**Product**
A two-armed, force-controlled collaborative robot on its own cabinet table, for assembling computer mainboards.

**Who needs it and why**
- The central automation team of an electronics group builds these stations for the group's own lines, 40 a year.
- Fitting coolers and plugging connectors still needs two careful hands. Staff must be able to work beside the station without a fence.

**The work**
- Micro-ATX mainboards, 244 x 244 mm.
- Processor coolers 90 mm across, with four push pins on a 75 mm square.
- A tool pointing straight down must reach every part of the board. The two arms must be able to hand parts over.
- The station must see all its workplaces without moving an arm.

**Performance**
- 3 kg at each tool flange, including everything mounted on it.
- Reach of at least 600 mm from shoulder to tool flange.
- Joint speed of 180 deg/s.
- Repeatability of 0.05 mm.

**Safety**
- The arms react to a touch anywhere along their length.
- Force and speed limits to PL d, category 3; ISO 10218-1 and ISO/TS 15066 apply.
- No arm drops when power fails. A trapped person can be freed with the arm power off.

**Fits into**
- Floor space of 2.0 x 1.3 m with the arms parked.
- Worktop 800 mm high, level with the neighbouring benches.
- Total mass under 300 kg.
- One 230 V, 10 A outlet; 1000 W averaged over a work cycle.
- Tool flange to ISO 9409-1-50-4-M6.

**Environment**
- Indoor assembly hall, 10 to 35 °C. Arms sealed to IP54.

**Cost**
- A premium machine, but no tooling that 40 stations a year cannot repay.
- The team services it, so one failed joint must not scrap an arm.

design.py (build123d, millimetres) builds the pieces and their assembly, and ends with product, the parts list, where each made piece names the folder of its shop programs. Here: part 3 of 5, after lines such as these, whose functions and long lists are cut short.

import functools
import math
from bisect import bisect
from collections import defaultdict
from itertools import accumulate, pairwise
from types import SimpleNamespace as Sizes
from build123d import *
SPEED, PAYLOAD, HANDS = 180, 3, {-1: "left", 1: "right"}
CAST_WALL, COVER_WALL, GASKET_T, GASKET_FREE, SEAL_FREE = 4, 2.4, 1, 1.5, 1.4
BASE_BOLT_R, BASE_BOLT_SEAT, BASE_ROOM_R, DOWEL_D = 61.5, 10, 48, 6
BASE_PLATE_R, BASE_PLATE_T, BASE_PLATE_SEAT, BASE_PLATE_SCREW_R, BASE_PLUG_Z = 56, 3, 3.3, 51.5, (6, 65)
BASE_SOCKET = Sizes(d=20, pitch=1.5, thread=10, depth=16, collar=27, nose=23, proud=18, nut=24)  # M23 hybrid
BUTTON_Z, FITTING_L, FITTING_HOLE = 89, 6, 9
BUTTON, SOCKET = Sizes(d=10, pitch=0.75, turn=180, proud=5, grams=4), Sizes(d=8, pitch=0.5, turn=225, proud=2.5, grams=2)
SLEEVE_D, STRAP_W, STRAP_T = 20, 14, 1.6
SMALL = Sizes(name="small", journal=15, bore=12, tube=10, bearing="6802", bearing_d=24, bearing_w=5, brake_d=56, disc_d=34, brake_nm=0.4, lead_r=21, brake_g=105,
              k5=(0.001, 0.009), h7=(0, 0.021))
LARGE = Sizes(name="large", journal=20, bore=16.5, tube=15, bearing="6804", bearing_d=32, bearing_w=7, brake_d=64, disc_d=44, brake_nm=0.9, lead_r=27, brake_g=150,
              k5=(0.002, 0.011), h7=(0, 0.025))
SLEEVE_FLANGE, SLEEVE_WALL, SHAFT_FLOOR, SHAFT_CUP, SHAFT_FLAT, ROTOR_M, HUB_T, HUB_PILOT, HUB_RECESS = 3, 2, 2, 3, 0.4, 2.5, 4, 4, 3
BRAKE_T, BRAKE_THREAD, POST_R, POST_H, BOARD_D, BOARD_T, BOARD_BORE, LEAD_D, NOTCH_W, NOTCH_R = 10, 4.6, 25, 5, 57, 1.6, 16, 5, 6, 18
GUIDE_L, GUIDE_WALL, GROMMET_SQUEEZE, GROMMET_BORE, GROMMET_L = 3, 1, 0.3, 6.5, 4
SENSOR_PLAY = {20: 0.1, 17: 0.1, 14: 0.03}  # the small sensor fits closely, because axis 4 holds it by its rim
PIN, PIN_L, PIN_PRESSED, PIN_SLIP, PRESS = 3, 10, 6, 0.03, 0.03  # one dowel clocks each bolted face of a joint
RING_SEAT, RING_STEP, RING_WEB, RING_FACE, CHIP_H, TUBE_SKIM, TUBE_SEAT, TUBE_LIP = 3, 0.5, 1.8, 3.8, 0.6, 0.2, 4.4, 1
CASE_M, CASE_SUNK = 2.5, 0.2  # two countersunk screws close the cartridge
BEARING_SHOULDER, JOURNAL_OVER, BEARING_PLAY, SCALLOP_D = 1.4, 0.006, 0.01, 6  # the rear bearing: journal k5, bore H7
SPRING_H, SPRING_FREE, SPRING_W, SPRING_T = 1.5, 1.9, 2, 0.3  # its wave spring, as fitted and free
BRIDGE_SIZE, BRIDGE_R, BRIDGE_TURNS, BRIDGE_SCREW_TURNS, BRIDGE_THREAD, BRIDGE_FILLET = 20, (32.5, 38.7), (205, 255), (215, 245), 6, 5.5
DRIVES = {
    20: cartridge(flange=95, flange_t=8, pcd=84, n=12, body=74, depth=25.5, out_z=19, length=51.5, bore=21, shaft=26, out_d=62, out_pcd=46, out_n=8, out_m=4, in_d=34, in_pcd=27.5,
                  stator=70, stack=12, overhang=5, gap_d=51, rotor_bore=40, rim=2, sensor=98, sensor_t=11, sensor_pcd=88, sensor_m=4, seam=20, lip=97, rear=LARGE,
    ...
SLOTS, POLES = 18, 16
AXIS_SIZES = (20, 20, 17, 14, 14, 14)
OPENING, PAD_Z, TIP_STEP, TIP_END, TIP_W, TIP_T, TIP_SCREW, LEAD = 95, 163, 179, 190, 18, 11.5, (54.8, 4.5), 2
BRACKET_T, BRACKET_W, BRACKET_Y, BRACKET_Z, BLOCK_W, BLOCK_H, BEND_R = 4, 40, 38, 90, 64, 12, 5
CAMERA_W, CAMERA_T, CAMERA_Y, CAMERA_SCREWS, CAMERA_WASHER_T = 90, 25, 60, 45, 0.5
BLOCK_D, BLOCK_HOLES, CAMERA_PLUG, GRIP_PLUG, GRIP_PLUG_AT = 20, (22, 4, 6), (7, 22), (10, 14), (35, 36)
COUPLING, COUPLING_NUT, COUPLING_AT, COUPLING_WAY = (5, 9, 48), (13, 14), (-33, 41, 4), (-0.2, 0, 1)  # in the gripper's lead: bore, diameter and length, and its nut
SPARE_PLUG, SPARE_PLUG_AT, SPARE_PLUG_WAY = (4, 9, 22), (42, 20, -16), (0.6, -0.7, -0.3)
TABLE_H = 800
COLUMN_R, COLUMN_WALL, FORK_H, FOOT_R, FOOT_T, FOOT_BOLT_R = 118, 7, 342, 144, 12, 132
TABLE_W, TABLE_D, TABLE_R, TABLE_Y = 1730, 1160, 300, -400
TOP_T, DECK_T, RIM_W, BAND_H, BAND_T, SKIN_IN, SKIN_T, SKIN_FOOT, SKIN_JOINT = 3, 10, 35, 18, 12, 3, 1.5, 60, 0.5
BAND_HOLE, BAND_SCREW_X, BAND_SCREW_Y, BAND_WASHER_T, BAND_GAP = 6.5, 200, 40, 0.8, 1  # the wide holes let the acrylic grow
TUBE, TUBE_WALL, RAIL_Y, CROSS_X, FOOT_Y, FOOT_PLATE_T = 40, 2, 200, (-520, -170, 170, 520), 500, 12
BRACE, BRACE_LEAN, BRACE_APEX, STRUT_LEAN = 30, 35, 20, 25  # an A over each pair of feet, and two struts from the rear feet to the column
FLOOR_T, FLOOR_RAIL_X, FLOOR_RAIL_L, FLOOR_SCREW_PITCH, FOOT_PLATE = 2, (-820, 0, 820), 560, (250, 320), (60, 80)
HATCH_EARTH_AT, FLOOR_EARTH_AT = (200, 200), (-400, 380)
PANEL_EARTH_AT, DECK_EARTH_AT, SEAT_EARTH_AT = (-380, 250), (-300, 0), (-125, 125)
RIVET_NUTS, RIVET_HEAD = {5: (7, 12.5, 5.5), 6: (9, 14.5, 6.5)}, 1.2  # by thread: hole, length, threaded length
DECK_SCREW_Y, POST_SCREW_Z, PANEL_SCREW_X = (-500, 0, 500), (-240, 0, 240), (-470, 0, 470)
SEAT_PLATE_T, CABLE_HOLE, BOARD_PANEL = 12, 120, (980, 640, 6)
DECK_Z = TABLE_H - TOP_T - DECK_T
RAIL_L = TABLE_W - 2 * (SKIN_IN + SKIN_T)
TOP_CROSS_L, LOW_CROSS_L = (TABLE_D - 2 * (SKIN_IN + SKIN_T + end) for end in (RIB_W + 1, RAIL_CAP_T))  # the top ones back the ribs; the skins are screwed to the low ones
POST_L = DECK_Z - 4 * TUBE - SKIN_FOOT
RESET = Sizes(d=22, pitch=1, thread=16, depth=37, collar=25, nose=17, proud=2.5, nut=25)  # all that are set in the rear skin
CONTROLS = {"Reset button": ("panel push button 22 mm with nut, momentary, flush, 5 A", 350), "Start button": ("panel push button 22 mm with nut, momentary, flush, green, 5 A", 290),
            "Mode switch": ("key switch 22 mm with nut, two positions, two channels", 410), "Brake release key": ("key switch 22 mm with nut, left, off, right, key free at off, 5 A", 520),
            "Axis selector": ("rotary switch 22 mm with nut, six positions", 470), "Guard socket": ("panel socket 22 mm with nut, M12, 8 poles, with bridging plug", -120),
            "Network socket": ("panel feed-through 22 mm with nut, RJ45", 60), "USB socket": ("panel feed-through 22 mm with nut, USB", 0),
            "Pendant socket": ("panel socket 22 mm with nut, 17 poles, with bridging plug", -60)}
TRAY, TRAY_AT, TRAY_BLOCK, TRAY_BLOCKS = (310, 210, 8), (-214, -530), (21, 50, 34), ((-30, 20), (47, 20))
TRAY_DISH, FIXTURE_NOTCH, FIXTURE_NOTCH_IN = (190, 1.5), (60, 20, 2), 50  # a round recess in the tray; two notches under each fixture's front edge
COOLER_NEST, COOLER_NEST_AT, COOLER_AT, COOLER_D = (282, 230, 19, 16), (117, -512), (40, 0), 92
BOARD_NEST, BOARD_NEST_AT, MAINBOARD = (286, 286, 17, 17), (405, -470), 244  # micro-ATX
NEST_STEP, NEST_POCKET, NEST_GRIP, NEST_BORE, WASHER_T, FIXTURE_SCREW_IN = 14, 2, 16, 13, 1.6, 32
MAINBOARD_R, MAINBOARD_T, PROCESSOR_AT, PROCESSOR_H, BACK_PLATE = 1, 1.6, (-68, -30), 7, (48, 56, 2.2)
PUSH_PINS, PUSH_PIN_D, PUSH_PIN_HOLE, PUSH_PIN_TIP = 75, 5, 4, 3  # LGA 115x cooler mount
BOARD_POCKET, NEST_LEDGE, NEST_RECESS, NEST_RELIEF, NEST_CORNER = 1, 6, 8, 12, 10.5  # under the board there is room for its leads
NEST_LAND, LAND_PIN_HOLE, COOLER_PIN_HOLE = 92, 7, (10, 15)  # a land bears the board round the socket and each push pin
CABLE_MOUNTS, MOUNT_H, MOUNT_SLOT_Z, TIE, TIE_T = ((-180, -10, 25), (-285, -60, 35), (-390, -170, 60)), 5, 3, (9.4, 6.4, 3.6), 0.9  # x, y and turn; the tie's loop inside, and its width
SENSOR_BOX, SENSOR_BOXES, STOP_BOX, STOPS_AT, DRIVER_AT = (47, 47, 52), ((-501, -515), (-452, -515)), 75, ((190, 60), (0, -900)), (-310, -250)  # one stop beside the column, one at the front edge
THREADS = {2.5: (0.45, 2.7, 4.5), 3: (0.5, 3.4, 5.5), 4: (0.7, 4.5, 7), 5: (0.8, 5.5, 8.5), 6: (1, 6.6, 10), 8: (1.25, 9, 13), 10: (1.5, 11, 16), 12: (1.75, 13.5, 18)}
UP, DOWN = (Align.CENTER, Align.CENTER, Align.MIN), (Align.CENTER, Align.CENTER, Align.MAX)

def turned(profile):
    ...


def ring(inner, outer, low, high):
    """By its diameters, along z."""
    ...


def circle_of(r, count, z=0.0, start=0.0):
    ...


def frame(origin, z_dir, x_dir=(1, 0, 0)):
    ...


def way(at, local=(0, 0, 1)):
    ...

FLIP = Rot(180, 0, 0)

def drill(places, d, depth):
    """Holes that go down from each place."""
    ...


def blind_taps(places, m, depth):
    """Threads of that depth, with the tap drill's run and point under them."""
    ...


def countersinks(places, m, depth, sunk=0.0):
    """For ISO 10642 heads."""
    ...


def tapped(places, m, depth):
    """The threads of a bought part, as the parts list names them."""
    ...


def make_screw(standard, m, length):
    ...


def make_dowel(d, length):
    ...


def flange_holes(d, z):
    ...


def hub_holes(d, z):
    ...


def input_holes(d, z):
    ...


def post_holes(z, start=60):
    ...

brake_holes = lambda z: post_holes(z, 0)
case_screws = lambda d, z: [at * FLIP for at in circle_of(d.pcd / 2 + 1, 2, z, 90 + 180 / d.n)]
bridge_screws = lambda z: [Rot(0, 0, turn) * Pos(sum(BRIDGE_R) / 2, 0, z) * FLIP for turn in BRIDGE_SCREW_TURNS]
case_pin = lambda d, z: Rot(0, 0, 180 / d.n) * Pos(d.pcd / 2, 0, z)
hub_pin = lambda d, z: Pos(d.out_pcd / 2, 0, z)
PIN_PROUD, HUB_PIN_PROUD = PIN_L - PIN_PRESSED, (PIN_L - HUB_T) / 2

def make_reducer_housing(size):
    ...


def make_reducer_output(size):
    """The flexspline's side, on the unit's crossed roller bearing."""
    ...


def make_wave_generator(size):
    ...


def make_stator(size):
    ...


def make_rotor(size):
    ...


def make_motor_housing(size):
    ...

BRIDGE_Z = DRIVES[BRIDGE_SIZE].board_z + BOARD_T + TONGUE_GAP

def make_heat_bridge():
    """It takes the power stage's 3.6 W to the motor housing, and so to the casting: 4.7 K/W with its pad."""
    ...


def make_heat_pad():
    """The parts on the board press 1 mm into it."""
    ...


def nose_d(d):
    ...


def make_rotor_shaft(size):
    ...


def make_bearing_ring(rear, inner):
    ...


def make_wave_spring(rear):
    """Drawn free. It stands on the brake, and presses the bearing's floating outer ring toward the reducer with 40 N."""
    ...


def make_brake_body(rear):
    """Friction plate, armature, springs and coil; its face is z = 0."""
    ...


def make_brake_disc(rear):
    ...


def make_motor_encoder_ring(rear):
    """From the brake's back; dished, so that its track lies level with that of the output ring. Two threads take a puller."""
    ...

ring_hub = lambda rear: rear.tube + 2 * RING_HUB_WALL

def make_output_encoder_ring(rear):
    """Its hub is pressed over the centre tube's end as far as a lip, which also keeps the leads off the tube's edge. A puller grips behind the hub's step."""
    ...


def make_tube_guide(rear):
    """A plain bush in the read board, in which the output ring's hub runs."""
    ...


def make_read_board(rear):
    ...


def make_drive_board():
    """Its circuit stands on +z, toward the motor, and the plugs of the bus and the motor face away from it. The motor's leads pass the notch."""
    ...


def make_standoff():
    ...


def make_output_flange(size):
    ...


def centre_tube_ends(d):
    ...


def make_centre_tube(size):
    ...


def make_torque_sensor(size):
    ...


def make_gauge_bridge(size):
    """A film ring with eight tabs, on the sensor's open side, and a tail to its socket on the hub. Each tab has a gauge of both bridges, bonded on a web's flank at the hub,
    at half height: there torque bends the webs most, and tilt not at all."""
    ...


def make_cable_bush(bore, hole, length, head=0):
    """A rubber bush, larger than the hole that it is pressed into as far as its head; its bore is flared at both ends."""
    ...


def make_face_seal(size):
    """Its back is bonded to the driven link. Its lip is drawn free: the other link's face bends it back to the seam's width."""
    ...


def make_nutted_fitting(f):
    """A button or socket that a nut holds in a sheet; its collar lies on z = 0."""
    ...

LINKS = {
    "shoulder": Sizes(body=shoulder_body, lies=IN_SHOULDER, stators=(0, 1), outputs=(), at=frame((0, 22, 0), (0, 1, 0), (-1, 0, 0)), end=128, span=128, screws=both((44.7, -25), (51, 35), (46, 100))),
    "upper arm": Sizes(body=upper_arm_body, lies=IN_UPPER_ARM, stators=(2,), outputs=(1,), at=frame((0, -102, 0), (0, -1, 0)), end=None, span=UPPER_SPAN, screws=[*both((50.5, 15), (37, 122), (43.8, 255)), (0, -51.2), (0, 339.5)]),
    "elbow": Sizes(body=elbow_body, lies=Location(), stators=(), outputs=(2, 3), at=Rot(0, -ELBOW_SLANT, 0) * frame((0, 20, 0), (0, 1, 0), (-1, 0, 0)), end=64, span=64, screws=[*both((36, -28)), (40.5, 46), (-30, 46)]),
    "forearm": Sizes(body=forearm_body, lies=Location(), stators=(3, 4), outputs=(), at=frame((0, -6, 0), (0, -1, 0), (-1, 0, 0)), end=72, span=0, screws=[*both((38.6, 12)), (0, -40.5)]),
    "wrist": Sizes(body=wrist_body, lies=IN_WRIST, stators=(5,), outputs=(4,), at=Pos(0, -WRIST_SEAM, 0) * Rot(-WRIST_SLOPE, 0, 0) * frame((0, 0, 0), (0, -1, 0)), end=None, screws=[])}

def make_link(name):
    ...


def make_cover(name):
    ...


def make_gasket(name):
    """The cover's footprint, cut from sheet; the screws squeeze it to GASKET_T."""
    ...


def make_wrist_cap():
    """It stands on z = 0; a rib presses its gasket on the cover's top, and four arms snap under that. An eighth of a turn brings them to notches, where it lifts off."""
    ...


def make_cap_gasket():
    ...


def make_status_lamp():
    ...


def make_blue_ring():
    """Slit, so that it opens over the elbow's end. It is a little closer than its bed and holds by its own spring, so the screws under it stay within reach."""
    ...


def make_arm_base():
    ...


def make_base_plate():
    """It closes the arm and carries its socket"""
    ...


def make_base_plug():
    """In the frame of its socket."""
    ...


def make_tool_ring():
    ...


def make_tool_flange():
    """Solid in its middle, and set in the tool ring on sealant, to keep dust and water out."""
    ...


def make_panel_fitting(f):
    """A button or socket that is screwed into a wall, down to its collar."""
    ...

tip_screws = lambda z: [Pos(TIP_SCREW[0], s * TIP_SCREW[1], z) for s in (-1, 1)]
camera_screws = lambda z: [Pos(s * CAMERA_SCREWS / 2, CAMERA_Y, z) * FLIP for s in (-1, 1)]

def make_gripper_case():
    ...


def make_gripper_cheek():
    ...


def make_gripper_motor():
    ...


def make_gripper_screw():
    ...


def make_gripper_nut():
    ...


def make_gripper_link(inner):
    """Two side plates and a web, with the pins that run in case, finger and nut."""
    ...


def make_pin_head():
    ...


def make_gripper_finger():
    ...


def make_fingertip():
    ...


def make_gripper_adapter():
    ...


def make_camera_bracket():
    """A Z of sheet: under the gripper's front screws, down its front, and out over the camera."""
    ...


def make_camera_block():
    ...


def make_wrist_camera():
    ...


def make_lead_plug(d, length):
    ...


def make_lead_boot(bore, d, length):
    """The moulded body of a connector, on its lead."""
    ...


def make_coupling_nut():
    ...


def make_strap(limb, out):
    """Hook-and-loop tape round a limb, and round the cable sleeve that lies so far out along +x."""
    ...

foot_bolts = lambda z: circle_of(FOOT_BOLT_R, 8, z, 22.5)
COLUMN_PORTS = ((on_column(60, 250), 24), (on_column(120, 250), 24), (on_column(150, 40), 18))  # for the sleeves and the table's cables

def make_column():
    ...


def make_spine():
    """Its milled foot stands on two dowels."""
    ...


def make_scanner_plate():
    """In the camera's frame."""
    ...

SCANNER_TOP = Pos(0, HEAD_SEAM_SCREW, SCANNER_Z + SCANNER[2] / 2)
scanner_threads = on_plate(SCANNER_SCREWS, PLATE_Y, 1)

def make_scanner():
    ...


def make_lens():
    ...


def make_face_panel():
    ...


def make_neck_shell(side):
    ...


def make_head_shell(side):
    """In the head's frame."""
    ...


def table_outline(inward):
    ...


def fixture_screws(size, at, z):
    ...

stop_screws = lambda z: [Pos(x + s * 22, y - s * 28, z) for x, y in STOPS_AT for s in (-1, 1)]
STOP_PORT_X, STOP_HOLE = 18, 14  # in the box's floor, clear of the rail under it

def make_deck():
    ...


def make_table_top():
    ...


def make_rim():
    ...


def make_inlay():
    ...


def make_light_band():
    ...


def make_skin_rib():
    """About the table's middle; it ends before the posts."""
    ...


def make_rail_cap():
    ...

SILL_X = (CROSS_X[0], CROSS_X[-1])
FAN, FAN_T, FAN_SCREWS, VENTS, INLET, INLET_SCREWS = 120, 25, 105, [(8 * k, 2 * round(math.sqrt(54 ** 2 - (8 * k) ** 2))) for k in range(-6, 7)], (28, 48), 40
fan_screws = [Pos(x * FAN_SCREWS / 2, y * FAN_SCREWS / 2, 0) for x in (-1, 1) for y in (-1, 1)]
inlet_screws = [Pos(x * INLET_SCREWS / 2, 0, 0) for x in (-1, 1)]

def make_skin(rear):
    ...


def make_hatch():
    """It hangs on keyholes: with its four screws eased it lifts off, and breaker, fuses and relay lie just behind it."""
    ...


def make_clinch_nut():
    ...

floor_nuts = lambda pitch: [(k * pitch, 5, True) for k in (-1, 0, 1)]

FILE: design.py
TUBES = {"top cross rail": (TOP_CROSS_L, [(x, 6, True) for x in DECK_SCREW_Y]), "top long rail": (RAIL_L, []), "post": (POST_L, [(x, 5, True) for x in POST_SCREW_Z]),
         "low long rail": (RAIL_L, [(x, 5, True) for x in PANEL_SCREW_X]), "low cross rail": (LOW_CROSS_L, [(-FOOT_Y, 16, False), (FOOT_Y, 16, False), *floor_nuts(FLOOR_SCREW_PITCH[1])]),
         "floor rail": (FLOOR_RAIL_L, floor_nuts(FLOOR_SCREW_PITCH[0])), "foot tie": (SILL_X[1] - SILL_X[0] - TUBE, floor_nuts(FLOOR_SCREW_PITCH[1]))}
# About the table's middle, with their rivet nuts facing down
LOW_TUBES = {name: [Pos(x, y, SKIN_FOOT + TUBE / 2) * Rot(180, 0, turn) for x, y in spots]
             for name, turn, spots in (("low cross rail", 90, [(x, 0) for x in SILL_X]), ("floor rail", 90, [(x, 0) for x in FLOOR_RAIL_X]), ("foot tie", 0, [(0, -FOOT_Y), (0, FOOT_Y)]))}
floor_screws = [at * Pos(x, 0, TUBE / 2 + FLOOR_T) for name, places in LOW_TUBES.items() for at in places for x, _, nut in TUBES[name][1] if nut]
FEET = [(x, s * FOOT_Y) for x in SILL_X for s in (-1, 1)]
BRACE_RISE, LEANS = DECK_Z - 2 * TUBE - SKIN_FOOT, {"brace": BRACE_LEAN, "strut": STRUT_LEAN}
brace_length = lambda name: BRACE_RISE / math.cos(math.radians(LEANS[name]))


def make_brace(name):
    """Along x about its middle; both ends are sawn on the slant, and lie level when it leans."""
    half, lean = brace_length(name) / 2, math.radians(LEANS[name])
    with BuildPart() as brace:
        with BuildSketch(Plane.YZ):
            RectangleRounded(BRACE, BRACE, 4)
            RectangleRounded(BRACE - 2 * TUBE_WALL, BRACE - 2 * TUBE_WALL, 4 - TUBE_WALL, mode=Mode.SUBTRACT)
        extrude(amount=half + BRACE, both=True)
        for s in (-1, 1):
            split(bisect_by=Plane((s * half, 0, 0), z_dir=(-s * math.cos(lean), 0, -s * math.sin(lean))))
    return brace.part


def make_floor():
    """It closes the cabinet against the skins' lower edge; about the table's middle."""
    with BuildPart() as floor:
        with BuildSketch():
            add(Pos(0, -TABLE_Y) * table_outline(SKIN_IN))
            with Locations(*FEET):
                RectangleRounded(FOOT_PLATE[0] + 4, FOOT_PLATE[1] + 4, 5, mode=Mode.SUBTRACT)
        extrude(amount=FLOOR_T)
        drill([Pos(at.position.X, at.position.Y, FLOOR_T) for at in floor_screws], 6.5, FLOOR_T)
        drill([Pos(*FLOOR_EARTH_AT, FLOOR_T)], THREADS[4][1], FLOOR_T)
    return floor.part


def make_tube(name):
    length, holes = TUBES[name]
    with BuildPart() as tube:
        with BuildSketch(Plane.YZ):
            RectangleRounded(TUBE, TUBE, 4)
            RectangleRounded(TUBE - 2 * TUBE_WALL, TUBE - 2 * TUBE_WALL, 4 - TUBE_WALL, mode=Mode.SUBTRACT)
        extrude(amount=length / 2, both=True)
        for x, d, nut in holes:
            r, sink = (RIVET_NUTS[d][0] / 2, RIVET_HEAD) if nut else (d / 2, 0)
            drill([Pos(x, 0, TUBE / 2)], 2 * r, TUBE_WALL)
            if sink:
                with Locations((x, 0, TUBE / 2)):
                    Cone(r, r + sink, sink, align=DOWN, mode=Mode.SUBTRACT)
    return tube.part


def make_rivet_nut(m):
    """As set: its head lies flush, and its neck is folded behind the tube's wall."""
    hole, length, thread = RIVET_NUTS[m]
    r, neck, fold = hole / 2, 0.6 * m, -TUBE_WALL - 1.4
    return turned([(m / 2, -length), (r, -length), (r, fold), (1.35 * r, fold), (1.35 * r, -TUBE_WALL), (r, -TUBE_WALL), (r, -RIVET_HEAD), (r + RIVET_HEAD, 0),
                   (neck, 0), (neck, thread - length), (m / 2, thread - length)])


def make_foot_plate():
    with BuildPart() as plate:
        with BuildSketch():
            RectangleRounded(*FOOT_PLATE, 5)
        extrude(amount=FOOT_PLATE_T)
        drill([Pos(0, 0, FOOT_PLATE_T)], 12, FOOT_PLATE_T)
    return plate.part


def make_column_seat():
    with BuildPart() as plate:
        Box(2 * CROSS_X[2] - TUBE, 300, SEAT_PLATE_T, align=UP)
        drill([Pos(0, 0, SEAT_PLATE_T)], CABLE_HOLE, SEAT_PLATE_T)
        drill(foot_bolts(SEAT_PLATE_T), 10, SEAT_PLATE_T)
        drill([Pos(*SEAT_EARTH_AT, SEAT_PLATE_T)], 4, SEAT_PLATE_T)
    return plate.part


def make_levelling_foot():
    with BuildPart() as foot:
        add(turned([(0, 0), (30, 0), (30, 4.4), (12, 17), (6, 17), (6, 78), (0, 78)]))
        with BuildSketch(Plane.XY.offset(21)):
            RegularPolygon(8.5, 6, major_radius=False)
        extrude(amount=7)
    return foot.part


def make_nut(m, across_flats, high):
    with BuildPart() as nut:
        with BuildSketch():
            RegularPolygon(across_flats / 2, 6, major_radius=False)
            Circle(m / 2, mode=Mode.SUBTRACT)
        extrude(amount=high)
    return nut.part


LOCK_WASHER_T, LUG_T, LUG_END = 1, 0.8, (15, 0, 2)


def make_earth_lug():
    with BuildPart() as lug:
        with BuildSketch():
            SlotCenterPoint((2, 0), (4, 0), 8)
            Circle(2.15, mode=Mode.SUBTRACT)
        extrude(amount=LUG_T)
        with Locations(Pos(*LUG_END) * Rot(0, 90, 0)):
            Cylinder(2.2, 9, align=DOWN)
    return lug.part


UNITS = {"Arm power supply": ("enclosed power supply with terminal cover, 48 V 1000 W, 21 A", (295, 127, 41), 1950, [(-285, -60), (-285, 85)]),
         "Control power supply": ("enclosed power supply with mounting lugs and terminal cover, 24 V 350 W, 14.6 A", (215, 115, 30), 760, [(-200, -230)]),
         "Mains breaker": ("enclosed two-pole circuit breaker 230 V 10 A with 30 mA earth leakage trip, and line, neutral and earth terminals", (90, 70, 70), 380, [(-190, 270)]),
         "Fuse block": ("distribution block 24 V with twelve blade fuses, 1 to 7.5 A, bridged in groups of nine and three", (130, 50, 45), 200, [(170, 280)]),
         "Arm controller": ("robot arm controller 24 V 25 W, CAN FD and Ethernet, with a slow 15 A fuse in the arm's bus", (200, 130, 60), 1500, [(320, -60), (320, 85)]),
         "Vision computer": ("fanless industrial computer 24 V 65 W with eight-port Ethernet switch", (220, 170, 70), 2700, [(300, -225)]),
         "Safety relay": ("two-channel safety relay 24 V, PL e, with eight delayed contacts, feedback loop, enabling and protective stop inputs and manual reset", (45, 100, 115), 300, [(-55, 260)]),
         "Safety controller": ("two-channel programmable safety controller 24 V 5 W, PL d category 3, two CAN FD ports, guard inputs, two safe outputs", (45, 100, 115), 300, [(36, 260)]),
         "Tool supply": ("isolated DC converter 24 V to 24 V, 15 W, limited to 0.7 A, short-circuit proof", (25, 90, 55), 80, [(310, 265), (370, 265)]),
         "Tool link": ("USB to RS485 converter, two isolated ports that bear 60 V", (30, 90, 55), 100, [(440, 265)]),
         "Contactor": ("DC contactor 60 V 30 A, coil 24 V, with mirror contact", (45, 85, 85), 400, [(x, y) for y in (-60, 85) for x in (-75, 5)]),
         "Braking chopper": ("braking chopper 54 V 300 W with resistor, soft start and 4700 uF", (110, 60, 40), 350, [(125, -60), (125, 85)]),
         "Backup supply": ("uninterruptible DC supply 24 V 5 A with built-in lithium iron phosphate battery 50 Wh, charged at 0.3 A", (120, 120, 80), 1600, [(95, -230)])}
unit_screws = lambda size, z: [Pos(s * (size[0] / 2 + 7), 0, z) for s in (-1, 1)]
panel_threads = lambda z: [Pos(*PANEL_EARTH_AT, z), *(Pos(*spot) * at for _, size, _, spots in UNITS.values() for spot in spots for at in unit_screws(size, z))]
panel_screws = lambda z: [Pos(x, s * RAIL_Y, z) for x in PANEL_SCREW_X for s in (-1, 1)]


def make_electrical_panel():
    t = BOARD_PANEL[2]
    with BuildPart() as panel:
        with BuildSketch():
            RectangleRounded(*BOARD_PANEL[:2], 8)
        extrude(amount=t)
        drill(panel_screws(t), 6.5, t)
        drill(panel_threads(t), 4, t)
    return panel.part


def make_unit(size):
    with BuildPart() as unit:
        Box(*size, align=UP)
        Box(size[0] + 28, 24, 2, align=UP)
        drill(unit_screws(size, 2), 4.8, 2)
        with Locations((0, -size[1] / 2, size[2])):  # the step of its terminals
            Box(size[0] * 0.7, 24, 24, mode=Mode.SUBTRACT)
    return unit.part


def make_fan():
    with BuildPart() as fan:
        with BuildSketch():
            RectangleRounded(FAN, FAN, 6)
            Circle(57, mode=Mode.SUBTRACT)
            Circle(20)
            Rectangle(FAN, 4)
            Rectangle(4, FAN)
        extrude(amount=-FAN_T)
        drill(fan_screws, 4, 10)
    return fan.part


def make_mains_inlet():
    with BuildPart() as inlet:
        Box(50, 58, 4, align=DOWN)
        with Locations((0, 0, SKIN_T + 2)):
            Box(*INLET, 36, align=DOWN)
            with Locations((0, -10, 0)):
                Box(22, 20, 28, mode=Mode.SUBTRACT)
        drill(inlet_screws, 3, 4)
    return inlet.part


BOOT_WALL, BOOT_Z = 1.5, (-4, -48)


def make_inlet_boot():
    """In the inlet's frame. It is stretched over the inlet's body, and shrouds the terminals that lie ahead of the breaker."""
    (mouth, end), inside = BOOT_Z, [side - GROMMET_SQUEEZE for side in INLET]
    with BuildPart() as boot:
        with Locations((0, 0, mouth)):
            Box(*(side + 2 * BOOT_WALL for side in inside), mouth - end, align=DOWN)
            Box(*inside, mouth - end - BOOT_WALL, align=DOWN, mode=Mode.SUBTRACT)
        drill([Pos(0, 0, end + BOOT_WALL)], 7.2, BOOT_WALL)
    return boot.part


def make_light_bar():
    with BuildPart() as lamp:
        Box(110, 8, 14, align=DOWN)
    return lamp.part


# ======================================================================== the work on the table
block_screws = lambda x, y: [Pos(x, y + s * 13, 0) * FLIP for s in (-1, 1)]
fixture_notches = lambda size: [Pos(s * (size[0] / 2 - FIXTURE_NOTCH_IN), -size[1] / 2) for s in (-1, 1)]
push_pins = lambda middle, z: [Pos(*middle, z) * at for at in circle_of(PUSH_PINS / math.sqrt(2), 4, start=45)]


def notches(size):
    with BuildSketch(mode=Mode.PRIVATE) as slots:
        with Locations(*fixture_notches(size)):
            SlotOverall(*FIXTURE_NOTCH[:2])
    extrude(slots.sketch, amount=FIXTURE_NOTCH[2], mode=Mode.SUBTRACT)


def make_tray():
    with BuildPart() as tray:
        Box(*TRAY, align=UP)
        drill([Pos(0, 0, TRAY[2])], *TRAY_DISH)
        notches(TRAY)
        countersinks(fixture_screws(TRAY, (0, 0), TRAY[2]), 6, TRAY[2])
        countersinks([at for spot in TRAY_BLOCKS for at in block_screws(*spot)], 4, TRAY[2])
    return tray.part


def make_tray_block():
    with BuildPart() as block:
        Box(*TRAY_BLOCK, align=UP)
        blind_taps(block_screws(0, 0), 4, 10)
    return block.part


def nest_pocket(size):
    """Where the work is located: a round seat for the cooler, a square one for the mainboard."""
    with BuildSketch(mode=Mode.PRIVATE) as pocket:
        if size == COOLER_NEST:
            with Locations(COOLER_AT):
                Circle(COOLER_D / 2 - 4)
        else:
            RectangleRounded(MAINBOARD + 1, MAINBOARD + 1, 6.5)
    return pocket.sketch


nest_reliefs = lambda z: [Pos(x * (MAINBOARD / 2 - 3), y * (MAINBOARD / 2 - 3), z) for x in (-1, 1) for y in (-1, 1)]


def nest_recess():
    """All within the ledge but the land, which runs in from the ledge beside the socket."""
    with BuildSketch(mode=Mode.PRIVATE) as recess:
        Rectangle(MAINBOARD - 2 * NEST_LEDGE, MAINBOARD - 2 * NEST_LEDGE)
        with Locations((PROCESSOR_AT[0] - NEST_LAND / 2, PROCESSOR_AT[1])):
            Rectangle(2 * NEST_LAND, NEST_LAND, mode=Mode.SUBTRACT)
        fillet(recess.vertices(), NEST_CORNER)
    return recess.sketch


def back_plate_bed():
    with BuildSketch(mode=Mode.PRIVATE) as bed:
        with Locations(PROCESSOR_AT):
            RectangleRounded(BACK_PLATE[0] + 8, BACK_PLATE[1] + 8, NEST_CORNER)
    return bed.sketch


def make_nest(size):
    w, d, low, high = size
    top = Pos(0, 0, low + high)
    with BuildPart() as nest:
        Box(w, d, low, align=UP)
        Box(w - 2 * NEST_STEP, d - 2 * NEST_STEP, low + high, align=UP)
        notches(size)
        if size == BOARD_NEST:  # the board lies on the ledge and the land, the socket's back plate on its bed, and the board's corners are free
            for pocket, deeper in ((nest_pocket(size), 0), (nest_recess(), NEST_RECESS), (back_plate_bed(), BACK_PLATE[2])):
                extrude(top * pocket, amount=-BOARD_POCKET - deeper, mode=Mode.SUBTRACT)
            drill(nest_reliefs(low + high), NEST_RELIEF, BOARD_POCKET)
            drill(push_pins(PROCESSOR_AT, low + high), LAND_PIN_HOLE, BOARD_POCKET + NEST_RECESS)
        else:
            extrude(top * nest_pocket(size), amount=-NEST_POCKET, mode=Mode.SUBTRACT)
            drill(push_pins(COOLER_AT, low + high), *COOLER_PIN_HOLE)
        drill(fixture_screws(size, (0, 0), low + high), NEST_BORE, low + high - NEST_GRIP)
        drill(fixture_screws(size, (0, 0), NEST_GRIP), THREADS[6][1], NEST_GRIP)
    return nest.part


def make_cooler_sink():
    with BuildPart() as sink:
        with BuildSketch():
            Circle(22)
            with PolarLocations(30, 36):
                Rectangle(COOLER_D - 69, 2)
        extrude(amount=32)
    return sink.part


def make_cooler_fan():
    with BuildPart() as fan:
        add(turned([(38, 32), (42, 32), (42, 52), (COOLER_D / 2 - 1, 52), (COOLER_D / 2 - 1, 56), (38, 56)]))
        with Locations((0, 0, 32)):
            Cylinder(16, 22, align=UP)
            Box(80, 5, 4, align=UP)
            Box(5, 80, 4, align=UP)
        with BuildSketch(Plane.XY.offset(52)):  # an ear for each push pin
            with PolarLocations(PUSH_PINS / math.sqrt(2) - 5, 4, start_angle=45):
                SlotCenterToCenter(10, 10)
        extrude(amount=4)
    return fan.part


def make_push_pin():
    """From the sink's base. Its shoulder stops on the mainboard, and its tip passes through."""
    r, tip, end = PUSH_PIN_D / 2, PUSH_PIN_HOLE / 2 - 0.1, -PROCESSOR_H - MAINBOARD_T - PUSH_PIN_TIP
    return turned([(0, end), (tip - 0.8, end), (tip, end + 1.5), (tip, -PROCESSOR_H), (r, -PROCESSOR_H), (r, 52), (0, 52)])


def make_mainboard():
    with BuildPart() as board:
        with BuildSketch():
            RectangleRounded(MAINBOARD, MAINBOARD, MAINBOARD_R)
        extrude(amount=MAINBOARD_T)
        drill(push_pins(PROCESSOR_AT, MAINBOARD_T), PUSH_PIN_HOLE, MAINBOARD_T)
        with Locations(PROCESSOR_AT):
            Box(*BACK_PLATE, align=DOWN)
    return board.part

MAINBOARD_PARTS = {"Mainboard port block": ((19, 28, 31), "bright steel", [(2, 105), (78, 105), (100, 105)]), "Mainboard video port": ((26, 20, 31), "#2f5fb5 plastic", [(-24, 108)]),
                   "Mainboard power socket": ((52, 10, 13), "#ece8d8 plastic", [(-8, -112)]), "Mainboard disk socket": ((16, 8, 11), "#5b93d6 plastic", [(-100, -110), (-80, -110), (-90, -95)]),
                   "Mainboard slot": ((133, 7, 10), "black plastic", [(42, -88), (42, -76)]), "Mainboard card slot": ((8, 90, 11), "black plastic", [(-108, 64), (-70, 64)]),
                   "Mainboard audio port": ((12, 20, 26), "black plastic", [(-48, 108)]), "Mainboard choke": ((10, 10, 8), "#8b8f94 plastic", [(-8, y) for y in (-54, -38, -22, -6)]),
                   "Mainboard header": ((6, 8, 17), "#ece8d8 plastic", [(-28, -88), (112, -88), (112, -76), (-90, 30), (114, 70), (-62, -95)]),
                   "Mainboard processor socket": ((52, 52, PROCESSOR_H), "bright steel", [PROCESSOR_AT]), "Mainboard capacitor": ((8, 8, 13), "#44484e plastic", [(x, 45) for x in (0, 20, 40, 60, 80, 110)] + [(-50, -108), (60, -110), (105, -108)])}


def make_block(size):
    with BuildPart() as block:
        Box(*size, align=UP)
    return block.part


def make_sensor_box():
    with BuildPart() as box:
        Box(*SENSOR_BOX, align=UP)
        fillet(box.edges().filter_by(Axis.Y), 3)
        with Locations((0, 0, SENSOR_BOX[2])):
            Cylinder(7, 5, align=UP)
        front = frame((0, -SENSOR_BOX[1] / 2, SENSOR_BOX[2] / 2), (0, -1, 0))
        drill([front], 16, 2)
        drill([front * Pos(x, y) for x in (-17, 17) for y in (-19, 19)], 4, 1.5)
    return box.part


def make_cable_mount():
    with BuildPart() as mount:
        with BuildSketch():
            RectangleRounded(25, 25, 2)
        extrude(amount=2)
        Box(12, 7, MOUNT_H, align=UP)
        with Locations((0, 0, MOUNT_SLOT_Z)):
            Box(5, 12, 1.4, mode=Mode.SUBTRACT)
    return mount.part


mount_places = [Pos(x, y, TABLE_H) * Rot(0, 0, turn) for x, y, turn in CABLE_MOUNTS]


def make_cable_tie():
    wide, high, band = TIE
    with BuildPart() as tie:
        with BuildSketch(Plane.YZ):
            with Locations((0, MOUNT_SLOT_Z + (high + TIE_T) / 2)):
                RectangleRounded(wide + 2 * TIE_T, high + 2 * TIE_T, 1.2 + TIE_T)
                RectangleRounded(wide, high, 1.2, mode=Mode.SUBTRACT)
        extrude(amount=band / 2, both=True)
        with Locations((0, 0, MOUNT_SLOT_Z + high + TIE_T)):
            Box(band + 2, 5, 4, align=UP)
    return tie.part


def make_screwdriver():
    return turned([(0, 0), (9, 0), (11, 3), (11, 150), (5, 180), (1.5, 180), (1.5, 200), (0, 200)])


STOP_BASE_H, STOP_H, STOP_COLLAR_H = 40, 76, 12


def make_stop_base():
    with BuildPart() as base:
        with BuildSketch():
            RectangleRounded(STOP_BOX, STOP_BOX, 8)
        extrude(amount=STOP_BASE_H)
        with Locations((0, 0, 4)):
            Box(STOP_BOX - 8, STOP_BOX - 8, STOP_H, align=UP, mode=Mode.SUBTRACT)
        drill([Pos(*STOPS_AT[0]).inverse() * at for at in stop_screws(4)[:2]], THREADS[4][1], 4)
        drill([Pos(STOP_PORT_X, 0, 4)], STOP_HOLE, 4)
    return base.part


def make_stop_lid():
    with BuildPart() as lid:
        with BuildSketch(Plane.XY.offset(STOP_BASE_H)):
            RectangleRounded(STOP_BOX, STOP_BOX, 8)
        extrude(amount=STOP_H - STOP_BASE_H)
        fillet(lid.edges().group_by(Axis.Z)[-1], 6)
        with Locations((0, 0, STOP_H - 4)):
            Box(STOP_BOX - 10, STOP_BOX - 10, STOP_H, align=DOWN, mode=Mode.SUBTRACT)
        drill([Pos(0, 0, STOP_H)], 22, 4)
    return lid.part


def make_stop_button():
    return turned([(0, 20), (11, 20), (11, STOP_H + STOP_COLLAR_H), (16, STOP_H + STOP_COLLAR_H), (16, STOP_H + 24), (20, STOP_H + 26), (20, STOP_H + 31), (16, STOP_H + 33), (0, STOP_H + 34)])


# ======================================================================== parts list
PIECES, SHAPES = {}, {}
WHITE, SILVER, BLACK = "#eef3f4 paint", "anodised aluminium", "black plastic"
ALUMINIUM, CAST, STEEL, SHELL = "aluminium 6061-T6", "aluminium A356", "mild steel S235", "PETG"


def made(name, shape, material, finish, **more):
    SHAPES[name], PIECES[name] = shape, {"folder": name.lower().replace(" ", "_"), "material": material, "finish": finish, **more}


def bought(name, shape, sold_as, material=None, finish=None, grams=None, **more):
    SHAPES[name] = shape
    PIECES[name] = {"bought": sold_as, **{k: v for k, v in (("material", material), ("finish", finish), ("grams", grams)) if v}, **more}


SCREWS = {"Reducer screw": ("ISO4762", 3, 20), "Hub screw M3": ("ISO4762", 3, 16), "Hub screw M4": ("ISO4762", 4, 20), "Sensor screw M3": ("ISO4762", 3, 14), "Sensor screw M4": ("ISO4762", 4, 16),
          "Sensor screw M4 long": ("ISO4762", 4, 20), "Rotor screw short": ("ISO4762", ROTOR_M, 14), "Rotor screw long": ("ISO4762", ROTOR_M, 16), "Rotor screw extra long": ("ISO4762", ROTOR_M, 18),
          "Brake screw": ("ISO4762", 2.5, 14), "Board screw": ("ISO4762", 2.5, 5), "Case screw": ("ISO10642", CASE_M, 8), "Bridge screw": ("ISO4762", 3, 25), "Band screw": ("ISO7380", 4, 25),
          "Elbow rim screw": ("ISO10642", 3, 10), "Cover screw": ("ISO4762", 3, 12), "Flange screw": ("ISO4762", 4, 14), "Adapter screw": ("ISO4762", 6, 16),
          "Gripper screw": ("ISO4762", 4, 16), "Bracket screw": ("ISO4762", 4, 20), "Camera screw": ("ISO4762", 3, 20), "Tip screw": ("ISO4762", 3, 20), "Base screw": ("ISO4762", 8, 25),
          "Column screw": ("ISO4762", 10, 40), "Spine screw": ("ISO4762", 6, 45), "Column side screw": ("ISO7380", 4, 8), "Nose screw": ("ISO10642", 5, 16), "Scanner screw": ("ISO4762", 5, 12), "Shell screw": ("ISO4762", 4, 16),
          "Deck screw": ("ISO10642", 6, 25), "Skin screw": ("ISO7380", 5, 16), "Panel screw": ("ISO7380", 5, 20), "Unit screw": ("ISO7380", 4, 8), "Inlet screw": ("ISO7380", 3, 6), "Stop box screw": ("ISO4762", 4, 16),
          "Tray screw": ("ISO10642", 6, 20), "Block screw": ("ISO10642", 4, 16), "Nest screw": ("ISO4762", 6, 30), "Earth screw": ("ISO7380", 4, 8),
          "Base plate screw": ("ISO10642", 3, 8), "Floor screw": ("ISO7380", 5, 16), "Hatch screw": ("ISO7380", 5, 10), "Earth screw long": ("ISO7380", 4, 10)}
# Cap screws are class 12.9. All that ride on the arms or the column are locked: by a nylon patch where they hold plastics, else by medium thread lock.
PATCHED, PLAIN = ("Cover", "Shell", "Board", "Band"), ("Skin", "Panel", "Unit", "Inlet", "Stop", "Tray", "Block", "Nest", "Earth", "Deck", "Floor", "Hatch")
locked = lambda name: name if name.startswith(PLAIN) else f"{name}, {'nylon patch' if name.startswith(PATCHED) else 'thread lock'}"


def list_parts():
    for name, (standard, m, length) in SCREWS.items():
        bought(locked(name), make_screw(standard, m, length), f"{standard} M{m}x{length}")
    bought("Dowel", make_dowel(DOWEL_D, 12), f"ISO2338 {DOWEL_D}x12")
    bought("Joint dowel", make_dowel(PIN, PIN_L), f"ISO2338 {PIN}x{PIN_L}")
    for size, d in DRIVES.items():
        gear = f"strain wave reducer, hollow unit {size}, high-torque series, {d.ratio} to 1, {d.gear_nm} N m, bore {d.bore}, with dowel holes and two M{CASE_M} in the flange"
        motor = f"frameless servo motor kit 48 V, {SLOTS} slots, {POLES} poles, stator {d.stator} x {d.stack}, bore {d.rotor_bore}, {d.motor_nm} N m, with winding thermistor"
        bought(f"Reducer housing {size}", make_reducer_housing(size), gear, "alloy steel", "grey steel", d.grams[0], threads=tapped(case_screws(d, 0), CASE_M, d.flange_t))
        bought(f"Reducer output bearing {size}", make_reducer_output(size), gear, "bearing steel", "bright steel", d.grams[1], threads=tapped(hub_holes(d, d.out_z), d.out_m, 1.5 * d.out_m))
        bought(f"Wave generator {size}", make_wave_generator(size), gear, "alloy steel", "bright steel", d.grams[2], threads=tapped(input_holes(d, d.input_z), ROTOR_M, 4.5))
        bought(f"Motor stator {size}", make_stator(size), motor, "laminated silicon steel, copper", "copper", d.grams[3])
        bought(f"Motor rotor {size}", make_rotor(size), motor, "steel ring with neodymium magnets", "nickel", d.grams[4])
        bought(f"Strain gauge bridge {size}", make_gauge_bridge(size), f"two strain gauge full bridges 1000 ohm on one film, with 8-pole socket, for a {d.sensor} mm torque sensor", "polyimide", "#c98a2b plastic", 0.5)
        bought(f"Face seal {size}", make_face_seal(size), f"self-adhesive axial lip seal {d.sensor} x {d.sensor + 6} x {SEAL_FREE}, greased", "rubber NBR", "#9aa1a6 plastic", 2)
        made(f"Motor housing {size}", make_motor_housing(size), ALUMINIUM, "aluminium")
        made(f"Rotor shaft {size}", make_rotor_shaft(size), "steel C45", "bright steel")
        made(f"Output flange {size}", make_output_flange(size), ALUMINIUM, "aluminium")
        made(f"Centre tube {size}", make_centre_tube(size), ALUMINIUM, "aluminium")
        made(f"Torque sensor {size}", make_torque_sensor(size), "aluminium 7075-T6", "aluminium")
    for rear in (SMALL, LARGE):
        brake = f"spring-applied hollow shaft brake {rear.brake_nm} N m, 24 V 5 W, bore {rear.journal}, {rear.brake_d} x {BRAKE_T}"
        bought(f"Bearing inner ring {rear.name}", make_bearing_ring(rear, True), f"BEARING {rear.bearing}")
        bought(f"Bearing outer ring {rear.name}", make_bearing_ring(rear, False), f"BEARING {rear.bearing}")
        bought(f"Wave spring {rear.name}", make_wave_spring(rear), f"bearing preload wave spring for a {rear.bearing_d} mm bore, 40 N at {SPRING_H}", "spring steel", "blackened steel", 0.4, flexible=True)
        bought(f"Cable bush {rear.name}", make_cable_bush(GROMMET_BORE, rear.tube + 6, GROMMET_L), f"slit rubber strain relief grommet {GROMMET_BORE} x {rear.tube + 6}", "rubber EPDM", "black rubber", 1)
        bought(f"Brake body {rear.name}", make_brake_body(rear), brake, STEEL, "zinc steel", rear.brake_g, threads=tapped(post_holes(-BRAKE_T), 2.5, 6))
        bought(f"Brake disc {rear.name}", make_brake_disc(rear), brake, "steel hub with linings", "black linings", rear.journal - 3)
        bought(f"Motor encoder ring {rear.name}", make_motor_encoder_ring(rear), f"magnetic encoder ring 38 with hub, bore {rear.journal - 2 * RING_STEP:g} H6, absolute 17 bit", "steel with a magnetic track", "blackened steel", 15)
        bought(f"Output encoder ring {rear.name}", make_output_encoder_ring(rear), f"magnetic encoder ring 27 with hub, bore {rear.tube - TUBE_SKIM:g} H6, absolute 19 bit", "steel with a magnetic track", "blackened steel", 5)
        bought(f"Encoder read board {rear.name}", make_read_board(rear), f"dual absolute magnetic encoder read board 57, bore {ring_hub(rear) + 2 * GUIDE_WALL}, gap {POST_H - CHIP_H - RING_FACE:.1f}, 5 V, two SSI ports", "FR4", "green", 8)
        bought(f"Tube guide {rear.name}", make_tube_guide(rear), f"polymer plain bush {ring_hub(rear)} x {ring_hub(rear) + 2 * GUIDE_WALL} x {GUIDE_L}", "PA6", "grey plastic", 0.2)
    bought("Standoff", make_standoff(), "hexagon standoff M2.5 x 5, male and female", "brass", "brass", 0.6,
           threads=[*tapped([Pos(0, 0, POST_H)], 2.5, 4.2), {"male": True, "d": 2.5, "pitch": 0.45, "from": (0, 0, 0), "to": (0, 0, -5)}])
    made("Drive board", make_drive_board(), "FR4", "blue")
    made("Heat bridge", make_heat_bridge(), ALUMINIUM, "aluminium")
    bought("Heat pad", make_heat_pad(), "soft thermal gap pad 25 x 12.5 x 2, 6 W/mK, insulating, self-adhesive", "silicone rubber", "#8fa3b8 rubber", 1.5)
    bought("Board grommet", make_cable_bush(GROMMET_BORE, BOARD_BORE, GROMMET_L, 1), f"slit rubber strain relief grommet {GROMMET_BORE} x {BOARD_BORE}, with collar", "rubber EPDM", "black rubber", 1)
    made("Arm base", make_arm_base(), ALUMINIUM, WHITE)
    made("Base plate", make_base_plate(), "aluminium 5052-H32", "aluminium")
    thread = lambda male, d, pitch, start, end: {"male": male, "d": d, "pitch": pitch, "from": (0, 0, start), "to": (0, 0, end)}
    for name, f, sold_as, nose in (("Base socket", BASE_SOCKET, "M23 hybrid panel connector with nut, 4 poles of 28 A and 8 of 3 A", [thread(True, BASE_SOCKET.nose, 1, 3, BASE_SOCKET.proud)]),
                                   *((name, RESET, sold_as, []) for name, (sold_as, _) in CONTROLS.items())):
        bought(name, make_nutted_fitting(f), sold_as, "stainless steel", "bright steel", 1.5 * f.d, threads=[thread(True, f.d, f.pitch, 0, -f.thread), *nose])
    for name, f in (("Base socket nut", BASE_SOCKET), ("Control nut", RESET)):
        bought(name, make_nut(f.d, f.nut, 3), f"panel nut M{f.d} x {f.pitch}", "brass", "nickel", f.d / 6, threads=[thread(False, f.d, f.pitch, 0, 3)])
    bought("Base plug", make_base_plug(), "M23 hybrid cable connector, 4 poles of 28 A and 8 of 3 A", "PA6", BLACK, 90, threads=[thread(False, BASE_SOCKET.nose, 1, BASE_PLUG_Z[0], BASE_SOCKET.proud + 1)])
    for name in LINKS:
        made(f"{name.capitalize()} housing", make_link(name), CAST, WHITE)
        made(f"{name.capitalize()} cover", make_cover(name), SHELL if name == "upper arm" else "resin", WHITE)  # the long one is too large for the resin printer
        made(f"{name.capitalize()} gasket", make_gasket(name), "foam", "#c9d0d3 foam")  # closed-cell EPDM sponge
    made("Blue ring", make_blue_ring(), SHELL, "#9fd8ea plastic", flexible=True)
    made("Wrist cap", make_wrist_cap(), "resin", "#e4ebf2 plastic")
    made("Cap gasket", make_cap_gasket(), "foam", "#c9d0d3 foam")
    bought("Status lamp", make_status_lamp(), "blue LED ring 5 V 0.1 W with driver and logic input", "FR4", "white plastic", 4)
    made("Tool ring", make_tool_ring(), ALUMINIUM, SILVER)
    made("Tool flange", make_tool_flange(), ALUMINIUM, SILVER)
    for name, f, sold_as in (("Guiding button", BUTTON, "push button M10 x 0.75, 24 V"), ("Tool socket", SOCKET, "M8 panel socket, 4 poles, 60 V 3 A")):
        bought(name, make_panel_fitting(f), sold_as, "stainless steel", "bright steel", f.grams, threads=[thread(True, f.d, f.pitch, 1, -FITTING_L)])

    gripper = "electric two-finger gripper with servo and lead screw, stroke 95, 160 N, 24 V, with encoder"
    bought("Gripper case", make_gripper_case(), gripper, "aluminium", "black paint", 470)
    bought("Gripper cheek", make_gripper_cheek(), gripper, "aluminium", SILVER, 15)
    bought("Gripper motor", make_gripper_motor(), gripper, "steel, copper", "copper", 190)
    bought("Gripper lead screw", make_gripper_screw(), gripper, "steel", "bright steel", 95)
    bought("Gripper nut", make_gripper_nut(), gripper, "bronze", "brass", 20)
    bought("Gripper inner link", make_gripper_link(True), gripper, "aluminium", "black paint", 28)
    bought("Gripper outer link", make_gripper_link(False), gripper, "aluminium", "black paint", 30)
    bought("Gripper finger", make_gripper_finger(), gripper, "steel", "black paint", 32, threads=tapped(tip_screws(PAD_Z), 3, 5.5))
    bought("Gripper plug", make_lead_plug(*GRIP_PLUG), gripper, "brass", "nickel", 6)
    bought("Gripper pin head", make_pin_head(), gripper, "steel", "bright steel", 0.2)
    coupling = "M8 cable plug and socket, moulded on their leads"
    bought("Lead coupling", make_lead_boot(*COUPLING), coupling, "PA6", BLACK, 4)
    bought("Lead coupling nut", make_coupling_nut(), coupling, "brass", "nickel", 8)
    bought("Spare lead plug", make_lead_boot(*SPARE_PLUG), "M8 cable socket, moulded on its lead", "PA6", BLACK, 3)
    made("Fingertip", make_fingertip(), ALUMINIUM, SILVER)
    made("Gripper adapter", make_gripper_adapter(), ALUMINIUM, SILVER)
    made("Camera bracket", make_camera_bracket(), "aluminium 5052-H32", SILVER)
    bought("Camera washer", ring(3.2, 7, 0, CAMERA_WASHER_T), "ISO7089 M3")
    made("Camera block", make_camera_block(), ALUMINIUM, SILVER)
    camera = "depth camera 90 x 25 x 25, USB, 5 V 2 W"
    bought("Wrist camera", make_wrist_camera(), camera, "aluminium", SILVER, 72, threads=tapped(camera_screws(BRACKET_Z + BLOCK_H), 3, 4))
    bought("Wrist camera plug", make_lead_plug(*CAMERA_PLUG), camera, "PA6", BLACK, 3)
    for name, (_, limb, out) in straps().items():
        bought(name, make_strap(limb, out), f"hook-and-loop cable strap {STRAP_W} wide", "fabric", "black fabric", 5, flexible=True)

    made("Column", make_column(), CAST, WHITE)
    for hole in sorted({d for _, d in COLUMN_PORTS}):
        bought(f"Grommet {hole}", make_cable_bush(hole - 3.5, hole, COLUMN_WALL + 1, 1.5), f"rubber cable grommet for a {hole} mm hole", "rubber EPDM", "grey rubber", 2)
    made("Spine", make_spine(), ALUMINIUM, "aluminium")
    made("Scanner plate", make_scanner_plate(), ALUMINIUM, "aluminium")
    scanner = "structured-light 3D camera, projector and wide-angle camera, 90 x 65 deg, 0.4 to 1.5 m, 24 V 25 W, Ethernet"
    bought("Head camera", make_scanner(), scanner, "aluminium", "black paint", 900, threads=tapped(scanner_threads, 5, 8) + tapped([SCANNER_TOP], 4, 8))
    bought("Head camera lens", make_lens(), scanner, "glass", "#2c3a44 plastic", 3)
    made("Face panel", make_face_panel(), "acrylic", "#14191b plastic")
    for side, hand in HANDS.items():
        made(f"Neck shell {hand}", make_neck_shell(side), SHELL, WHITE)
        made(f"Head shell {hand}", make_head_shell(side), SHELL, WHITE)

    for name in TUBES:
        made(name.capitalize(), make_tube(name), STEEL, "grey paint")
    for name in LEANS:
        made(name.capitalize(), make_brace(name), STEEL, "grey paint")
    made("Floor", make_floor(), "aluminium 5052-H32", "aluminium")
    made("Hatch", make_hatch(), "aluminium 5052-H32", "#dfe4e6 paint")
    bought("Clinch nut", make_clinch_nut(), "CLINCH M5")
    made("Foot plate", make_foot_plate(), STEEL, "grey paint")
    made("Rail cap", make_rail_cap(), STEEL, "grey paint")
    made("Column seat", make_column_seat(), STEEL, "grey paint")
    bought("Levelling foot", make_levelling_foot(), "levelling foot M12 x 50, base 60, 500 kg", "zinc steel", "zinc steel", 90, threads=[thread(True, 12, 1.75, 28, 78)])
    for m, (_, length, threaded) in RIVET_NUTS.items():
        bought(f"Rivet nut M{m}", make_rivet_nut(m), f"blind rivet nut M{m}, countersunk head, sheet 1.5-4, steel", "zinc steel", "zinc steel", m / 2, set=True,
               threads=[thread(False, m, THREADS[m][0], threaded - length, -length)])
    bought("Lock nut", make_nut(12, 18, 10.8), "ISO4032 M12")
    bought("Earth nut", make_nut(4, 7, 3.2), "ISO4032 M4")
    bought("Earth lock washer", ring(4.3, 8, 0, LOCK_WASHER_T), "serrated lock washer DIN 6798 A 4.3", "spring steel", "zinc steel", 0.2)
    bought("Earth lug", make_earth_lug(), "ring terminal M4, 2.5 mm2", "copper", "tin", 1)
    bought("Nest washer", ring(6.4, 12, 0, WASHER_T), "ISO7089 M6")
    made("Deck", make_deck(), "aluminium 5052-H32", "black paint")
    bought("Table grommet", make_cable_bush(8, STOP_HOLE, DECK_T + TOP_T, 1.5), f"rubber cable grommet for a {STOP_HOLE} mm hole", "rubber EPDM", "black rubber", 1.5)
    bought("Deck grommet", make_cable_bush(CABLE_HOLE - 6, CABLE_HOLE, SEAT_PLATE_T + DECK_T + TOP_T, 2), f"rubber cable grommet for a {CABLE_HOLE} mm hole", "rubber EPDM", "black rubber", 40)
    made("Table top", make_table_top(), "aluminium 5052-H32", "#4a4e55 paint")
    made("Rim", make_rim(), "aluminium 5052-H32", SILVER)
    made("Inlay ring", make_inlay(), "aluminium 5052-H32", SILVER)
    made("Light band", make_light_band(), "acrylic", "#dcc9c6 plastic")
    bought("Band washer", ring(4.3, 9, 0, BAND_WASHER_T), "NYLON M4")
    made("Skin rib", make_skin_rib(), STEEL, "#dfe4e6 paint")
    made("Front skin", make_skin(False), "steel DC01", "#dfe4e6 paint")
    made("Rear skin", make_skin(True), "steel DC01", "#dfe4e6 paint")
    made("Electrical panel", make_electrical_panel(), "aluminium 5052-H32", "aluminium")
    for name, (sold_as, size, grams, _) in UNITS.items():
        bought(name, make_unit(size), sold_as, "aluminium", "aluminium", grams)
    bought("Fan", make_fan(), "axial fan 120 x 120 x 25, 24 V 4 W, with threaded inserts", "PBT", BLACK, 150, threads=tapped(fan_screws, 4, 10))
    bought("Mains inlet", make_mains_inlet(), "IEC C14 inlet with switch, fuse and filter, 250 V 10 A", "PA6", BLACK, 60, threads=tapped(inlet_screws, 3, 4))
    bought("Inlet boot", make_inlet_boot(), "insulating boot for an IEC inlet 28 x 48", "rubber EPDM", "black rubber", 10)
    bought("Light bar", make_light_bar(), "green LED bar 24 V 1.5 W, self-adhesive", "PC", "#58f0a8 plastic", 15)
    stop = "emergency stop station 75 x 75, 40 mm head, 2 NC"
    bought("Emergency stop base", make_stop_base(), stop, "ABS", "grey plastic", 80)
    bought("Emergency stop lid", make_stop_lid(), stop, "ABS", "#f0cf45 plastic", 50)
    bought("Emergency stop collar", ring(22, 29, STOP_H, STOP_H + STOP_COLLAR_H), stop, "zinc", "grey steel", 15)
    bought("Emergency stop button", make_stop_button(), stop, "PA6", "#c8242c plastic", 50)

    made("Tray", make_tray(), "acetal (POM)", "white plastic")
    made("Tray block", make_tray_block(), "acetal (POM)", "white plastic")
    made("Cooler nest", make_nest(COOLER_NEST), "acetal (POM)", "white plastic")
    made("Mainboard nest", make_nest(BOARD_NEST), "acetal (POM)", "white plastic")
    bought("Cooler sink", make_cooler_sink(), "processor cooler, the work", "aluminium", "aluminium", 190, prop=True)
    bought("Cooler top", make_cooler_fan(), "processor cooler, the work", "PBT", BLACK, 60, prop=True)
    bought("Cooler push pin", make_push_pin(), "processor cooler, the work", "PA6", "white plastic", 1, prop=True)
    bought("Mainboard", make_mainboard(), "micro-ATX mainboard, the work", "FR4", "#1d3b2c plastic", 330, prop=True)
    for name, (size, finish, _) in MAINBOARD_PARTS.items():
        bought(name, make_block(size), "micro-ATX mainboard, the work", "PBT", finish, 8, prop=True)
    bought("Sensor box", make_sensor_box(), "photoelectric part sensor in a 47 mm box, 24 V", "aluminium", "#747d84 paint", 180)
    bought("Cable mount", make_cable_mount(), "self-adhesive cable tie mount 25 x 25", "PA6", "white plastic", 2)
    bought("Cable tie", make_cable_tie(), f"cable tie {TIE[2]} x 100", "PA6", BLACK, 0.3, flexible=True)
    bought("Screwdriver", make_screwdriver(), "electric pen screwdriver", "aluminium", "#747d84 paint", 120, prop=True)


def close_fits():
    """Limits on the sizes as drawn: each rear bearing's journal (k5) and bore (H7), the seats of the encoder rings and centre tubes, and the spigots of the small torque sensors."""
    fits = defaultdict(lambda: {"general": "ISO 2768-mK", "features": []})

    def hold(piece, at, diameter, size):
        fits[piece]["features"].append({"at": tuple(at.position), "d": diameter, "size": size})

    for size, d in DRIVES.items():
        for piece, nominal, drawn, limits in (("Rotor shaft", d.rear.journal, JOURNAL_OVER, d.rear.k5), ("Motor housing", d.rear.bearing_d, BEARING_PLAY, d.rear.h7)):
            hold(f"{piece} {size}", Pos(0, 0, d.bearing_stop - d.rear.bearing_w / 2), nominal + drawn, [round(limit - drawn, 3) for limit in limits])
        hold(f"Rotor shaft {size}", Pos(0, 0, d.brake_end), nose_d(d), [-PRESS / 2, 0])
        for end, inward in zip(centre_tube_ends(d), (1, -1)):
            hold(f"Centre tube {size}", Pos(0, 0, end + inward * TUBE_SEAT / 2), d.rear.tube - TUBE_SKIM + PRESS, [-PRESS / 2, 0])
        hold(f"Output flange {size}", Pos(0, 0, centre_tube_ends(d)[1] - TUBE_SEAT / 2), d.rear.tube - TUBE_SKIM, "H6")
    d = DRIVES[14]
    rim = Pos(0, 0, d.link_z - 1)
    hold("Torque sensor 14", rim, d.sensor - SENSOR_PLAY[14], "h8")
    for link, sensor in zip(("Elbow housing", "Wrist housing", "Tool ring"), PLACES["Torque sensor 14"]):
        hold(link, PLACES[link][0].inverse() * sensor * rim, d.sensor, "H8")
    return fits


# ======================================================================== putting it together
PLACES, BODIES = defaultdict(list), defaultdict(list, frame=[])
JOINS, JOINTS, COUPLES, LOOPS, DRIVE_LIST, TOOLS, CABLES = [], [], [], [], [], [], []


def put(piece, place, body="frame"):
    PLACES[piece].append(place)
    BODIES[body].append(copy := f"{piece}-{len(PLACES[piece])}")
    return copy


def copies(piece):
    return [place * SHAPES[piece] for place in PLACES[piece]]


def step(names, at=None, travel=0, local=(0, 0, 1)):
    """These come in from the local direction of at."""
    return {"put": [names] if isinstance(names, str) else names, **({"from": way(at, local), "travel": travel} if at else {})}


def back_step(names, at, travel):
    return step(names, at, travel, (0, 0, -1))


def screws(piece, places, body="frame"):
    return step([put(locked(piece), at, body) for at in places], places[0], SCREWS[piece][2] + 2)


def screws_from_aside(piece, places, aside, body="frame"):
    """One by one: each comes from the side to the mouth of its hole."""
    return [{"put": [put(locked(piece), at, body)], "path": [way(at, (0, 0, SCREWS[piece][2] + 2)), way(at, aside)]} for at in places]


def group(name, steps, at, travel, local=(0, 0, 1)):
    """Built aside, then brought in."""
    return [{"group": name, "steps": steps}, step("@" + name, at, travel, local)]


def join(how, first, *others):
    JOINS.extend([first, other, how] for other in others)


def joint(name, kind, on, moves, at, local=(0, 0, 1), **more):
    JOINTS.append({"name": name, "type": kind, "on": on, "moves": moves, "at": tuple(at.position), "axis": way(at, local), **more})


def build_heat_bridge(name, at, body):
    bridge, pad = put("Heat bridge", at, body), put("Heat pad", at, body)
    join("glue", bridge, pad)
    return [*group(f"{name} heat bridge", [step(bridge), back_step(pad, at, 4)], at, 25, (0, 0, -1)), screws("Bridge screw", [at * p for p in bridge_screws(BRIDGE_Z)], body)]

def build_cartridge(name, axis, at, out, stator_body, output_body):
    """The steps that build one joint's cartridge and screw it into its link; at is its stator's place, out its output's."""
    size, spin = AXIS_SIZES[axis], f"{name} rotor"
    d = DRIVES[size]
    rear, brake_at, rings_z = d.rear.name, at * Pos(0, 0, d.back), Pos(0, 0, d.brake_end)
    case, output, wave = put(f"Reducer housing {size}", at, stator_body), put(f"Reducer output bearing {size}", out, output_body), put(f"Wave generator {size}", at, spin)
    shaft, rotor = put(f"Rotor shaft {size}", at, spin), put(f"Motor rotor {size}", at, spin)
    sleeve, stator = put(f"Motor housing {size}", at, stator_body), put(f"Motor stator {size}", at, stator_body)
    inner, outer = (put(f"Bearing {which} ring {rear}", brake_at * Pos(0, 0, SPRING_H), body) for which, body in (("inner", spin), ("outer", stator_body)))
    spring = put(f"Wave spring {rear}", brake_at, stator_body)
    brake, disc = put(f"Brake body {rear}", brake_at, stator_body), put(f"Brake disc {rear}", brake_at, spin)
    flange, tube = put(f"Output flange {size}", out, output_body), put(f"Centre tube {size}", out, output_body)
    fast, slow = put(f"Motor encoder ring {rear}", at * rings_z, spin), put(f"Output encoder ring {rear}", out * rings_z, output_body)
    reader, guide = put(f"Encoder read board {rear}", at * Pos(0, 0, d.reader_z), stator_body), put(f"Tube guide {rear}", at * Pos(0, 0, d.reader_z + BOARD_T), stator_body)
    board, grommet = put("Drive board", at * Pos(0, 0, d.board_z) * Rot(0, 0, 180), stator_body), put("Board grommet", at * Pos(0, 0, d.board_z + GROMMET_L) * FLIP, stator_body)
    case_dowel, hub_dowel = put("Joint dowel", at * case_pin(d, -SLEEVE_FLANGE - PIN_PROUD), stator_body), put("Joint dowel", out * hub_pin(d, d.out_z - HUB_PIN_PROUD), output_body)
    join("glue", shaft, rotor)
    join("press", shaft, inner, fast)  # each to its shoulder, with the wave generator's far end on the anvil, so that no ball takes the force
    join("glue", sleeve, stator)
    join("press", flange, tube, hub_dowel)  # both encoder rings and the tube go against shoulders, which set the rings' gap, and come off with a puller
    join("press", tube, slow)
    join("press", sleeve, case_dowel)
    join("press", board, grommet)
    join("glue", reader, guide)
    posts = lambda z: back_step([put("Standoff", at * p, stator_body) for p in post_holes(z)], at, 8)
    steps = [step([case, output, wave]), back_step(shaft, at, 10), back_step(rotor, at, 50),
             screws(f"Rotor screw {d.rotor_screw}", [at * p for p in input_holes(d, d.stack_end)], spin),
             *group(f"{name} stator", [step(sleeve), step(stator, at, 60), step(case_dowel, at, 10)], at, 80, (0, 0, -1)),
             screws("Case screw", [at * p for p in case_screws(d, CASE_SUNK - SLEEVE_FLANGE)], stator_body), back_step([inner, outer], at, 25), back_step(spring, at, 18),
             back_step([brake, disc], at, 18), screws("Brake screw", [at * p for p in brake_holes(d.brake_end)], stator_body), back_step(fast, at, 10),
             *group(f"{name} centre tube", [step(flange), back_step(tube, at, 10), step(hub_dowel, at, 10)], at, 120), back_step(slow, at, 8), posts(d.brake_end),
             *group(f"{name} reader", [step(reader), back_step(guide, at, 4)], at, 6, (0, 0, -1)), posts(d.reader_z), *(build_heat_bridge(name, at, stator_body) if size == BRIDGE_SIZE else []),
             back_step(board, at, 6), screws("Board screw", [at * p for p in post_holes(d.board_z)], stator_body), back_step(grommet, at, 6)]
    joint(spin, "hinge", stator_body, spin, at)
    COUPLES.append({"follows": spin, "drive": name, "ratio": -d.ratio, "between": [wave, output], "unit": True})
    DRIVE_LIST.append({"joint": name, "by": [stator, rotor], "rated": d.rated, "peak": d.peak, "speed": SPEED, "brake": True})
    return [*group(f"{name} cartridge", steps, at, 125), screws("Reducer screw", [at * p for p in flange_holes(d, d.flange_t)], stator_body)]
